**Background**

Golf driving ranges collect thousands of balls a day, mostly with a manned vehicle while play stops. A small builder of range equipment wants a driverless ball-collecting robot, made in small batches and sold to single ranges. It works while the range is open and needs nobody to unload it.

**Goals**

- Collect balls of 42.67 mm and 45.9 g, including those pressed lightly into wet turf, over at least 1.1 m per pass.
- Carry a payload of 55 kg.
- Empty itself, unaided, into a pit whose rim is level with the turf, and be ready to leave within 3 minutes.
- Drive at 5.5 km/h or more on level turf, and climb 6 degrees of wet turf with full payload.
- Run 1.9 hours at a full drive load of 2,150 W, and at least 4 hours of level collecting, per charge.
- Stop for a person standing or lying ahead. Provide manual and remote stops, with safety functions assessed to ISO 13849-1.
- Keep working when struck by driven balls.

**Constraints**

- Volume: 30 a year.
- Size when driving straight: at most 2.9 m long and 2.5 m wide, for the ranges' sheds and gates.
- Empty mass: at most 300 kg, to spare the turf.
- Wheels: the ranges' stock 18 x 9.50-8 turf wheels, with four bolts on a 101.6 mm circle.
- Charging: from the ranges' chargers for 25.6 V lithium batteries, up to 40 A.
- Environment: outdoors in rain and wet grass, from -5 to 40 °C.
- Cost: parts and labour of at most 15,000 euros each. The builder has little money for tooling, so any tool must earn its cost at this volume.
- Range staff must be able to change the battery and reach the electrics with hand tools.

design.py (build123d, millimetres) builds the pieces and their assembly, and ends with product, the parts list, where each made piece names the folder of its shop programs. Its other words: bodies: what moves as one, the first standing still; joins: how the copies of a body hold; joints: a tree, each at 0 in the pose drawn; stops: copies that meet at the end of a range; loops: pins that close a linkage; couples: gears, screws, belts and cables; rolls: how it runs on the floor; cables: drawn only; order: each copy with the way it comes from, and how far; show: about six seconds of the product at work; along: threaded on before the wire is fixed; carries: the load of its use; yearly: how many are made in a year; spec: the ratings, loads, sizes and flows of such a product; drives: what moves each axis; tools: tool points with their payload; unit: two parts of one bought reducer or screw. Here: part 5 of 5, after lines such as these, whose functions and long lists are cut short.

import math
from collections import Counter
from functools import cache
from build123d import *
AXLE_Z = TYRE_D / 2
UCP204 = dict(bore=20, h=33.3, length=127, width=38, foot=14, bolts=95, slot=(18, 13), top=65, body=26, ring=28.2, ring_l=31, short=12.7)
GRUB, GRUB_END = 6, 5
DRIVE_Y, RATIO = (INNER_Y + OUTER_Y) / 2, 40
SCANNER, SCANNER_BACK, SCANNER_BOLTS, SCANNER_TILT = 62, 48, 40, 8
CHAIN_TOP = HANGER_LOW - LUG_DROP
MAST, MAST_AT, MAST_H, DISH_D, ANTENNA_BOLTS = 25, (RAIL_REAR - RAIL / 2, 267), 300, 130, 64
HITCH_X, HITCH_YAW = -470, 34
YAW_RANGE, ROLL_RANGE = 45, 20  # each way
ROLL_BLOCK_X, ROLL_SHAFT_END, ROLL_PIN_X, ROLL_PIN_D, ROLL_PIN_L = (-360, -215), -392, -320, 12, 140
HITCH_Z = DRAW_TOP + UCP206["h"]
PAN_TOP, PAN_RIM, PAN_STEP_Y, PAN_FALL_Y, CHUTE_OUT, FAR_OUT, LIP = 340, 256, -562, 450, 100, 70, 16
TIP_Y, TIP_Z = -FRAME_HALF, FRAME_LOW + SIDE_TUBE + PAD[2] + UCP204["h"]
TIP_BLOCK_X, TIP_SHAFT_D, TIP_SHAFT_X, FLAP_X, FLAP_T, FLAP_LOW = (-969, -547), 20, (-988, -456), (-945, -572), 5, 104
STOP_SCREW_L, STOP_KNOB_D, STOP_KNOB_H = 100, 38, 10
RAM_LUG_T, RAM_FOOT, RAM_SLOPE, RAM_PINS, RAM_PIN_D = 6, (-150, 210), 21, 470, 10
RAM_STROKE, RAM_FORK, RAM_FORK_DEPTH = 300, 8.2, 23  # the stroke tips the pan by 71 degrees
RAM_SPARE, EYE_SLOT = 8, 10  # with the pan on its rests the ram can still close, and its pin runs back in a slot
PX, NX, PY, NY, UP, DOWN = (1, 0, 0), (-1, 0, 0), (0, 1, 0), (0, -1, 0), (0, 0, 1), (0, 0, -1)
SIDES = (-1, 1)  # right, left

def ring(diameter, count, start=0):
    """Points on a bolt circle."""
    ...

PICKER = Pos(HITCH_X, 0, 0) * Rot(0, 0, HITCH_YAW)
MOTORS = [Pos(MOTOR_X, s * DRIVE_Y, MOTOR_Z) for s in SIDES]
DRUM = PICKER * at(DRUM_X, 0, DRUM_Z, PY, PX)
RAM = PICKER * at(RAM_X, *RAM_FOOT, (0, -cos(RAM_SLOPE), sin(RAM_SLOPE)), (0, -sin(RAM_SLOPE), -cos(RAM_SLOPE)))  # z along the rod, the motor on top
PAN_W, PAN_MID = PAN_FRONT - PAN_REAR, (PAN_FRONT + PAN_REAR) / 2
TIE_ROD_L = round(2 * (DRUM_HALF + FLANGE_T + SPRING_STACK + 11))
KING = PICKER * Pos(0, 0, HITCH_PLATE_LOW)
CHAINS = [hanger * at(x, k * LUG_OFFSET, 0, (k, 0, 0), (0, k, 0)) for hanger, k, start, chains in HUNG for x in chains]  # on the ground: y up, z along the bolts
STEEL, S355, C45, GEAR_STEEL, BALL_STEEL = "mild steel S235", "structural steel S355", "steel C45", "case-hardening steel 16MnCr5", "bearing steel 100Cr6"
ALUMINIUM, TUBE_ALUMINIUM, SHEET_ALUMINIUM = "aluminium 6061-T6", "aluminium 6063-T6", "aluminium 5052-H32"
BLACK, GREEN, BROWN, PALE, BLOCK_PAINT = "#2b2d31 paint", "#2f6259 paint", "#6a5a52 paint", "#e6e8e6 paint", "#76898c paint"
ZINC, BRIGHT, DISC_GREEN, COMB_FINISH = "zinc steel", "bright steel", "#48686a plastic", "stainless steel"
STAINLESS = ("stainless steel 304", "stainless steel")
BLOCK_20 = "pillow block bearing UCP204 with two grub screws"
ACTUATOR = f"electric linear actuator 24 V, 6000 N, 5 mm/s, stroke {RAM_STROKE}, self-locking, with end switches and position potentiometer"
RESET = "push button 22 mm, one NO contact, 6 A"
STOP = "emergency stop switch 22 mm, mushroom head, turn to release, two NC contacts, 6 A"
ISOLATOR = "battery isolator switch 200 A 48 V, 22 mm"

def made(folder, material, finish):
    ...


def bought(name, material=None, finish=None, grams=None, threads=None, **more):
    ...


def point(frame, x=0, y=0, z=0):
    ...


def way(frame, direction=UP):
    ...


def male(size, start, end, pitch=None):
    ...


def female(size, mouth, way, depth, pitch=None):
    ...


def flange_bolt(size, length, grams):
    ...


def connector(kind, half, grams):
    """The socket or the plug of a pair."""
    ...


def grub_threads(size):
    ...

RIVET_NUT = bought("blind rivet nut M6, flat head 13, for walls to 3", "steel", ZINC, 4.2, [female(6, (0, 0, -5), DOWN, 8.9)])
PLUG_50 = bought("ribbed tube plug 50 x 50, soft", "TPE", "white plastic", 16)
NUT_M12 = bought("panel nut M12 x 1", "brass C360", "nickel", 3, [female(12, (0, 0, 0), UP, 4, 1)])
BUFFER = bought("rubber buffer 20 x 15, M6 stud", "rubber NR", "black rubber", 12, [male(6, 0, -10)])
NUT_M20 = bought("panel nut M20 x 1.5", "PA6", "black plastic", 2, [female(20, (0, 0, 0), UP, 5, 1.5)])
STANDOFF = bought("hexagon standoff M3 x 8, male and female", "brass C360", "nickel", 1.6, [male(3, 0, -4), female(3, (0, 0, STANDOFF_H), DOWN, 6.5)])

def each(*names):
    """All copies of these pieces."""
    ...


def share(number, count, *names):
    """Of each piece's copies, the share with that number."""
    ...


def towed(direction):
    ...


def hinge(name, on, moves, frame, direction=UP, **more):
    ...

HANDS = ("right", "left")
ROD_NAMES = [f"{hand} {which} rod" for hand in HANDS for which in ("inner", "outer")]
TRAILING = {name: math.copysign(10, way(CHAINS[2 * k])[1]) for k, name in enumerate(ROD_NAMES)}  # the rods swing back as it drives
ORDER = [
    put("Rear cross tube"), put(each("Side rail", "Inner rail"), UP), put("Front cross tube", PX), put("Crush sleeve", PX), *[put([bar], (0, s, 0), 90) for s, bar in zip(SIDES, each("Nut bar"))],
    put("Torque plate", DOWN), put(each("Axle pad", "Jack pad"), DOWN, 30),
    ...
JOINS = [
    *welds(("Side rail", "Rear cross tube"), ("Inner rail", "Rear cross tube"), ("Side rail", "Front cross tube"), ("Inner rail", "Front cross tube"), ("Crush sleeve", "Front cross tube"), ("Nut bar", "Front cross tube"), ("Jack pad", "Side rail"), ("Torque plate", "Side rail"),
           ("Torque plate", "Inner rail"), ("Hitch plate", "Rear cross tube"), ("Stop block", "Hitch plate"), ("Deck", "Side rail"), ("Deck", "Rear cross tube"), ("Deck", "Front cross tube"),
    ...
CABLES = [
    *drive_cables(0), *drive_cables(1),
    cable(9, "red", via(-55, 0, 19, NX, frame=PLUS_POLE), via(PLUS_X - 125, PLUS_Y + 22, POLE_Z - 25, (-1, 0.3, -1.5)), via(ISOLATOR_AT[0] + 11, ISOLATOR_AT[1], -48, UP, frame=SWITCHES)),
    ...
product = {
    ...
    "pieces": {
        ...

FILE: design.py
        "Power plug": connector("Power", "plug", 45),
        "Motor socket": connector("Motor", "socket", 30),
        "Motor plug": connector("Motor", "plug", 40),
        "Signal socket": connector("Signal", "socket", 18),
        "Signal plug": connector("Signal", "plug", 25),
        "Antenna socket": connector("Antenna", "socket", 10),
        "Antenna plug": connector("Antenna", "plug", 14),
        "Box socket nut": NUT_M20,
        "Antenna socket nut": NUT_M12,
        "Control panel": made("control_panel", SHEET_ALUMINIUM, "aluminium"),
        "Panel screw": bought("ISO4762 M6x14", finish=ZINC),
        "Motor driver": bought("DC motor driver 24 V, 60 A continuous, 120 A peak, encoder input, CAN, precharge, safe torque off", ALUMINIUM, "black anodised aluminium", 420),
        "Contactor": bought("DC contactor 200 A, coil 24 V 6 W, mirror contact", "PBT-GF30", "black plastic", 430),
        "Branch fuse": bought("plus terminal block 150 A with a 10 A branch fuse", "PBT-GF30", "red plastic", 90),
        "Minus bar": bought("busbar terminal 150 A with cover", "brass C260", "black plastic", 110),
        "Converter": bought("DC-DC converter 24 V to 12 V, 5 A", ALUMINIUM, "aluminium", 180),
        "Computer": bought("navigation computer 12 V 15 W, dual RTK receiver, gyroscope and radio", ALUMINIUM, "blue anodised aluminium", 520),
        "Safety controller": bought("safety controller 24 V 4 W, ten dual-channel inputs, monitored reset, two pairs of force-guided contacts 8 A", "PC", "yellow plastic", 330),
        "Stop receiver": bought("radio stop receiver 24 V 2 W, two channels, for a hand transmitter", "ABS", "grey plastic", 110),
        "Unit screw": bought("ISO4762 M4x8", finish=ZINC),
        "Board standoff": STANDOFF,
        "Control board": made("control_board", "FR4", "green"),
        "Board screw": bought("ISO4762 M3x6", finish=ZINC),
        "Lid gasket": made("lid_gasket", "foam", "black foam"),
        "Control box lid": made("control_box_lid", SHEET_ALUMINIUM, "aluminium"),
        "Lid screw": bought("ISO7380 M4x8", *STAINLESS),
        "Radio antenna": bought("radio antenna 2.4 GHz, M12 stud", "ABS", "black plastic", 45, [male(12, 0, -12, 1)]),
        "Radio antenna nut": NUT_M12,
        "Satellite antenna": bought("RTK GNSS antenna, dual band, 5 V", "ASA", "white plastic", 180, [female(4, (x, y, 0), UP, 8) for x, y in ring(ANTENNA_BOLTS, 2)]),
        "Antenna screw": bought("ISO4762 M4x8", finish=ZINC),
        # Switch panel
        "Stop button": bought(STOP, "PA6", "red plastic", 28, [male(22, 0, -15, 1.5)]),
        "Stop contacts": bought(STOP, "PA6", "grey plastic", 28),
        "Reset button": bought(RESET, "PA6", "blue plastic", 18, [male(22, 0, -15, 1.5)]),
        "Reset contacts": bought(RESET, "PA6", "grey plastic", 22),
        "Panel nut": bought("panel nut M22 x 1.5", "PA6", "black plastic", 4, [female(22, (0, 0, 0), UP, 6, 1.5)]),
        "Isolator": bought(ISOLATOR, "PA6", "black plastic", 160, [male(22, 16, 0, 1.5)]),
        "Isolator knob": bought(ISOLATOR, "PA6", "red plastic", 14),
        "Charging socket": bought("keyed charging socket 2-pole 40 A with pilot contact and cap, M30", "PA6", "black plastic", 70, [male(30, 0, -18, 1.5)]),
        "Socket nut": bought("panel nut M30 x 1.5", "PA6", "black plastic", 6, [female(30, (0, 0, 0), UP, 6, 1.5)]),
        # Shell
        "Shell": made("shell", "ASA", "white plastic"),
        "Shell strap": made("shell_strap", STEEL, BLACK),
        "Strap screw": bought("ISO7380 M6x16", *STAINLESS),
        "Scanner shelf": made("scanner_shelf", SHEET_ALUMINIUM, BLACK),
        "Shelf screw": bought("ISO7380 M4x12", *STAINLESS),
        "Shelf nut": bought("ISO10511 M4"),
        "Scanner": bought("safety-related 2D laser scanner 12 V 4 W, 10 m, outdoor, with two protective-field outputs", "PC", "black plastic", 170, [female(4, (0, s * SCANNER_BOLTS / 2, 0), UP, 8) for s in SIDES]),
        "Scanner screw": bought("ISO4762 M4x8", finish=ZINC),
        # Front bar and drag rods
        "Front bar": made("front_bar", TUBE_ALUMINIUM, PALE),
        "Bar arm": made("bar_arm", TUBE_ALUMINIUM, PALE),
        "Arm foot": made("arm_foot", ALUMINIUM, PALE),
        "Arm screw": bought("ISO4762 M8x60", finish=ZINC),
        "Hood leg": made("hood_leg", ALUMINIUM, PALE),
        "Scanner hood": made("scanner_hood", SHEET_ALUMINIUM, PALE),
        "Wing": made("wing", TUBE_ALUMINIUM, PALE),
        "Wing cap": made("wing_cap", SHEET_ALUMINIUM, PALE),
        "Wing gusset": made("wing_gusset", SHEET_ALUMINIUM, PALE),
        "Wing plug": PLUG_50,
        "Bar plug": PLUG_50,
        "Bumper strip": bought("safety edge switch 24 V, four-wire, normally open, 405 x 20 x 7, self-adhesive, with three necks for ties", "PVC", PALE, 55),
        "Middle strip": bought("safety edge switch 24 V, four-wire, normally open, 910 x 20 x 7, self-adhesive", "PVC", PALE, 125),
        "Wing tie": bought("cable tie 12 x 300", "PA6", "black plastic", 5, flexible=True),
        "Hanger": made("hanger", STEEL, "dark grey paint"),
        "Hanger foot": made("hanger_foot", STEEL, "dark grey paint"),
        "Hanger screw": bought("ISO4762 M8x20", finish=ZINC),
        "Hanger lug": made("hanger_lug", STEEL, "dark grey paint"),
        "Chain": bought("link chain DIN5685-A 5 x 21, 9 links, 160 kg, self-colour", "mild steel", "#7d6650 paint", 91),
        "Chain bolt": flange_bolt(6, 20, 8),
        "Chain nut": bought("ISO7040 M6"),
        "Drag rod": made("drag_rod", STEEL, BROWN),
        "Rod lug": made("rod_lug", STEEL, BROWN),
        "Rod bolt": flange_bolt(6, 20, 8),
        "Rod nut": bought("ISO7040 M6"),
        # Picker frame
        "Front beam": made("front_beam", S355, BLACK),
        "Rear beam": made("rear_beam", S355, BLACK),
        "Side tube": made("side_tube", S355, BLACK),
        "Front corner plate": made("front_corner_plate", S355, BLACK),
        "Rear corner plate": made("rear_corner_plate", S355, BLACK),
        "Corner plug": bought("round hole plug 16, soft", "TPE", "light grey plastic", 2),
        "Arm plate": made("arm_plate", S355, BLACK),
        "Block pad": made("block_pad", STEEL, BLACK),
        "Drum arm": made("drum_arm", S355, BLACK),
        "Arm brace": made("arm_brace", STEEL, BLACK),
        "Comb beam": made("comb_beam", STEEL, BLACK),
        "Guard rail": made("guard_rail", STEEL, BLACK),
        "Draw tube": made("draw_tube", STEEL, BLACK),
        "Draw gusset": made("draw_gusset", STEEL, BLACK),
        "Draw cheek": made("draw_cheek", STEEL, BLACK),
        "Draw plate": made("draw_plate", STEEL, BLACK),
        "Ram lug": made("ram_lug", STEEL, BLACK),
        "Rest post": made("rest_post", STEEL, BLACK),
        "Rest buffer": BUFFER,
        # Drum and comb
        "Drum axle": made("drum_axle", C45, ZINC),
        "Picking disc": made("picking_disc", "PC", DISC_GREEN),
        "End disc": made("end_disc", "PC", DISC_GREEN),
        "Drum flange": made("drum_flange", ALUMINIUM, "#3f5553 paint"),
        "Flange set screw": bought("ISO4026 M6x10", finish=ZINC),
        "Tie rod": bought(f"ROD M8x{TIE_ROD_L}"),
        "Disc springs": bought("five disc springs in series, 23 x 8.2 x 0.8, free height 7.75, fitted 6, 530 N", "spring steel", ZINC, 11),
        "Tie rod nut": bought("ISO7040 M8"),
        "Drum block": bought(BLOCK_20, "cast iron", "#5f5040 paint", 590),
        "Drum block ring": bought(BLOCK_20, BALL_STEEL, BRIGHT, 72, grub_threads(UCP204)),
        "Drum block grub screw": bought(BLOCK_20, "steel, class 45H", ZINC, 0.8, [male(GRUB, 0, -GRUB)]),
        "Drum block washer": bought("ISO7089 M10"),
        "Drum block bolt": bought("ISO4017 M10x30"),
        "Comb": made("comb", "stainless steel 304", COMB_FINISH),
        "Comb cheek": made("comb_cheek", "stainless steel 304", COMB_FINISH),
        "Comb guide": made("comb_guide", "stainless steel 304", COMB_FINISH),
        "Comb rivet nut": RIVET_NUT,
        "Comb screw": bought("ISO7380 M6x16", *STAINLESS),
        # Pan, cradle and ram
        "Tipping block": bought(BLOCK_20, "cast iron", BLOCK_PAINT, 590),
        "Tipping block ring": bought(BLOCK_20, BALL_STEEL, BRIGHT, 72, grub_threads(UCP204)),
        "Tipping block grub screw": bought(BLOCK_20, "steel, class 45H", ZINC, 0.8, [male(GRUB, 0, -GRUB)]),
        "Tipping block washer": bought("ISO7089 M10"),
        "Tipping block bolt": bought("ISO4017 M10x30"),
        "Tipping shaft": made("tipping_shaft", C45, ZINC),
        "Sleeve set screw": bought("ISO4026 M8x10", finish=ZINC),
        "Hinge sleeve": made("hinge_sleeve", STEEL, BLACK),
        "Hinge plate": made("hinge_plate", STEEL, BLACK),
        "Runner": made("runner", STEEL, BLACK),
        "Runner tie": made("runner_tie", STEEL, BLACK),
        "Lever tie": made("lever_tie", S355, BLACK),
        "Lever": made("lever", STEEL, BLACK),
        "Lever cap": made("lever_cap", STEEL, BLACK),
        "Sill": made("sill", S355, BLACK),
        "Cradle strap": made("cradle_strap", STEEL, BLACK),
        "Lever post": made("lever_post", STEEL, BLACK),
        "Knee plate": made("knee_plate", STEEL, BLACK),
        "Knee brace": made("knee_brace", STEEL, BLACK),
        "Eye lug": made("eye_lug", STEEL, BLACK),
        "Lever hood": made("lever_hood", STEEL, BLACK),
        "Lever hood side": made("lever_hood_side", STEEL, BLACK),
        "Stop bar": made("stop_bar", STEEL, BLACK),
        "Stop tab": made("stop_tab", STEEL, BLACK),
        "Stop screw": bought("knob screw M12 x 100, steel head 38", "steel", ZINC, 160, [male(12, -1, -STOP_SCREW_L)]),
        "Stop screw nut": bought("ISO4032 M12"),
        "Pan": made("pan", STEEL, GREEN),
        "Chute": made("chute", STEEL, GREEN),
        "Pan end": made("pan_end", STEEL, GREEN),
        "Baffle": made("baffle", STEEL, GREEN),
        "Pan screw": bought("ISO7380 M6x16", *STAINLESS),
        "Pan nut": bought("ISO7040 M6"),
        "Ram housing": bought(ACTUATOR, "aluminium and zinc", "#3a3c40 paint", 1632),
        "Ram rod": bought(ACTUATOR, "stainless steel", "chrome", 828),
        "Ram cover": made("ram_cover", STEEL, BLACK),
        "Ram cover side": made("ram_cover_side", STEEL, BLACK),
        "Ram grommet": bought("rubber grommet, hole 46, bore 37", "rubber EPDM", "black rubber", 6),
        "Ram spacer": made("ram_spacer", "acetal (POM)", "black plastic"),
        "Foot pin": bought("clevis pin 10 x 78 with groove, zinc-plated", "free-cutting steel", ZINC, 52),
        "Eye pin": bought("clevis pin 10 x 30 with groove, zinc-plated", "free-cutting steel", ZINC, 22),
        "Pin clip": bought("DIN6799 8", finish=ZINC),
        # Relay box
        "Relay plate": made("relay_plate", SHEET_ALUMINIUM, GREEN),
        "Relay plate screw": bought("ISO4762 M6x12", finish=ZINC),
        "Relay gland": bought("cable gland M20 x 1.5, long thread, cable 6 to 13 mm, nylon, IP68", "PA6", "black plastic", 10, [male(20, 0, -15, 1.5)]),
        "Relay gland nut": NUT_M20,
        "Relay standoff": STANDOFF,
        "Relay board": made("relay_board", "FR4", "green"),
        "Relay board screw": bought("ISO4762 M3x6", finish=ZINC),
        "Cover standoff": bought("hexagon standoff M6 x 100, tapped at both ends", "free-cutting steel", ZINC, 60, [female(6, (0, 0, 0), UP, 18), female(6, (0, 0, 100), DOWN, 18)]),
        "Standoff screw": bought("ISO4762 M6x16", finish=ZINC),
        "Relay gasket": made("relay_gasket", "foam", "black foam"),
        "Relay cover": made("relay_cover", STEEL, BLACK),
        "Relay cover screw": bought("ISO7380 M6x10", *STAINLESS),
    },

    "bodies": {
        "chassis": ["Rear cross tube-1"],
        **{f"{hand} wheel": share(k, 2, "Wheel shaft", "Gearbox key", "Hub key", "Gearbox output", "Gearbox spacer", "Axle block ring", "Axle block grub screw", "Grass guard", "Wheel hub", "Hub washer", "Hub nut", "Rim", "Tyre", "Wheel bolt") for k, hand in enumerate(HANDS)},
        **{f"{hand} rotor": share(k, 2, "Motor armature", "Gearbox pinion", "Brake disc", "Encoder hub", "Encoder set screw") for k, hand in enumerate(HANDS)},
        "yoke": each("Kingpin", "Kingpin inner ring", "Kingpin spacer", "Kingpin washer", "Kingpin nut", "Magnet screw", "Yoke web", "Roll shaft", "Hitch washer", "Hitch bolt", "Roll stop pin", "Roll block ring", "Roll block grub screw"),
        "picker": each("Front beam", "Rear beam", "Side tube", "Block pad", "Drum arm", "Arm brace", "Comb beam", "Guard rail", "Draw tube", "Draw gusset", "Draw cheek", "Draw plate", "Ram lug", "Rest post", "Rest buffer",
                       "Front corner plate", "Rear corner plate", "Corner plug", "Arm plate", "Roll block", "Roll block washer", "Roll block bolt", "Roll block nut", "Roll buffer", "Drum block", "Drum block washer", "Drum block bolt",
                       "Comb", "Comb cheek", "Comb guide", "Comb rivet nut", "Comb screw", "Tipping block", "Tipping block washer", "Tipping block bolt", "Relay plate", "Relay plate screw", "Relay gland", "Relay gland nut",
                       "Relay standoff", "Relay board", "Relay board screw", "Cover standoff", "Standoff screw", "Relay gasket", "Relay cover", "Relay cover screw") + each("Cable clip")[-1:],
        "drum": each("Drum axle", "Picking disc", "End disc", "Drum flange", "Flange set screw", "Tie rod", "Disc springs", "Tie rod nut", "Drum block ring", "Drum block grub screw"),
        "pan": each("Pan", "Chute", "Pan end", "Baffle", "Pan screw", "Pan nut", "Tipping shaft", "Tipping block ring", "Tipping block grub screw", "Sleeve set screw", "Hinge sleeve", "Hinge plate", "Runner", "Runner tie", "Lever tie", "Lever", "Lever cap", "Sill",
                    "Cradle strap", "Lever post", "Knee plate", "Knee brace", "Eye lug", "Lever hood", "Lever hood side", "Stop bar", "Stop tab", "Stop screw", "Stop screw nut"),
        "ram": each("Ram housing", "Ram cover", "Ram cover side", "Ram grommet", "Ram spacer", "Foot pin") + ["Pin clip-1"],
        "ram rod": each("Ram rod", "Eye pin") + ["Pin clip-2"],
        **{name: share(k, 4, "Drag rod", "Rod lug", "Rod bolt", "Rod nut", "Chain") for k, name in enumerate(ROD_NAMES)},
    },
    "joins": JOINS,
    "joints": [
        *[hinge(f"{hand} wheel", "chassis", f"{hand} wheel", Pos(0, s * DRIVE_Y, AXLE_Z), PY) for s, hand in zip(SIDES, HANDS)],
        *[hinge(f"{hand} rotor", "chassis", f"{hand} rotor", motor) for motor, hand in zip(MOTORS, HANDS)],
        hinge("hitch yaw", "chassis", "yoke", KING, range=[-YAW_RANGE - HITCH_YAW, YAW_RANGE - HITCH_YAW]),
        # The roll follows the ground that the drum stands on
        hinge("hitch roll", "yoke", "picker", PICKER * Pos(ROLL_PIN_X, 0, HITCH_Z), PX, range=[-ROLL_RANGE, ROLL_RANGE], holds_by="load"),
        hinge("drum", "picker", "drum", DRUM),
        hinge("pan tip", "picker", "pan", PICKER * Pos(sum(TIP_BLOCK_X) / 2, TIP_Y, TIP_Z), PX),
        hinge("ram swing", "picker", "ram", RAM, PY),
        {"name": "ram", "type": "slide", "on": "ram", "moves": "ram rod", "at": point(RAM, z=RAM_PINS / 2), "axis": way(RAM), "range": [0, RAM_STROKE - RAM_SPARE]},
        *[hinge(name, "chassis", name, CHAINS[2 * k] * Pos(0, CHAIN_TOP, 0), slack=True) for k, name in enumerate(ROD_NAMES)],
    ],
    "loops": [{"between": ["ram rod", "pan"], "at": point(RAM, z=RAM_PINS), "axis": towed(PX)}],
    "couples": [{"follows": f"{hand} rotor", "drive": f"{hand} wheel", "ratio": RATIO, "between": [f"Gearbox pinion-{k + 1}", f"Gearbox output-{k + 1}"], "unit": True} for k, hand in enumerate(HANDS)],
    "stops": [
        *[{"joint": "hitch yaw", "at": s * YAW_RANGE - HITCH_YAW, "between": ["Yoke web-1", f"Yaw buffer-{k + 1}"]} for k, s in enumerate(SIDES)],
        *[{"joint": "hitch roll", "at": s * ROLL_RANGE, "between": ["Roll stop pin-1", f"Roll buffer-{k + 1}"]} for k, s in enumerate(SIDES)],
    ],
    "drives": [
        *[{"joint": f"{hand} wheel", "by": [f"Motor stator-{k + 1}", f"Motor armature-{k + 1}"], "rated": 92, "peak": 180, "speed": 450, "brake": True} for k, hand in enumerate(HANDS)],
        {"joint": "ram", "by": ["Ram housing-1", "Ram rod-1"], "rated": 6000, "peak": 6000, "speed": 5},
    ],
    "tools": [{"on": "Pan-1", "at": point(PICKER, PAN_MID, 0, PAN_RIM), "payload_kg": 55}],  # what frame and ram are built for; about 500 balls, 23 kg, fill the pan to the comb, and it is emptied by weight before that
    "rolls": {"along": [1, 0, 0], "wheels": [["right wheel", "Tyre-1"], ["left wheel", "Tyre-2"]]},
    "carries": [{"on": ["Pan-1"], "newtons": 540}],
    "cables": CABLES,
    "order": ORDER,
    "show": [
        {"move": {"roll": 900, "hitch yaw": -HITCH_YAW, "hitch roll": 0, "drum": 330, **TRAILING}, "seconds": 2},
        {"move": {"roll": 1800, "drum": 668}, "seconds": 1.5, "steady": True},
        *[{"move": {"ram": stroke, "hitch yaw": -HITCH_YAW, "hitch roll": 0, **dict.fromkeys(ROD_NAMES, 0)}, "seconds": 1.75} for stroke in (RAM_STROKE - RAM_SPARE, 0)],
    ],
    "spec": {"grams": 239000, "volts": 25.6, "watts": 2150, "run_hours": 1.9, "mates": [["Wheel hub-1", "PCD 101.6"]]},
}
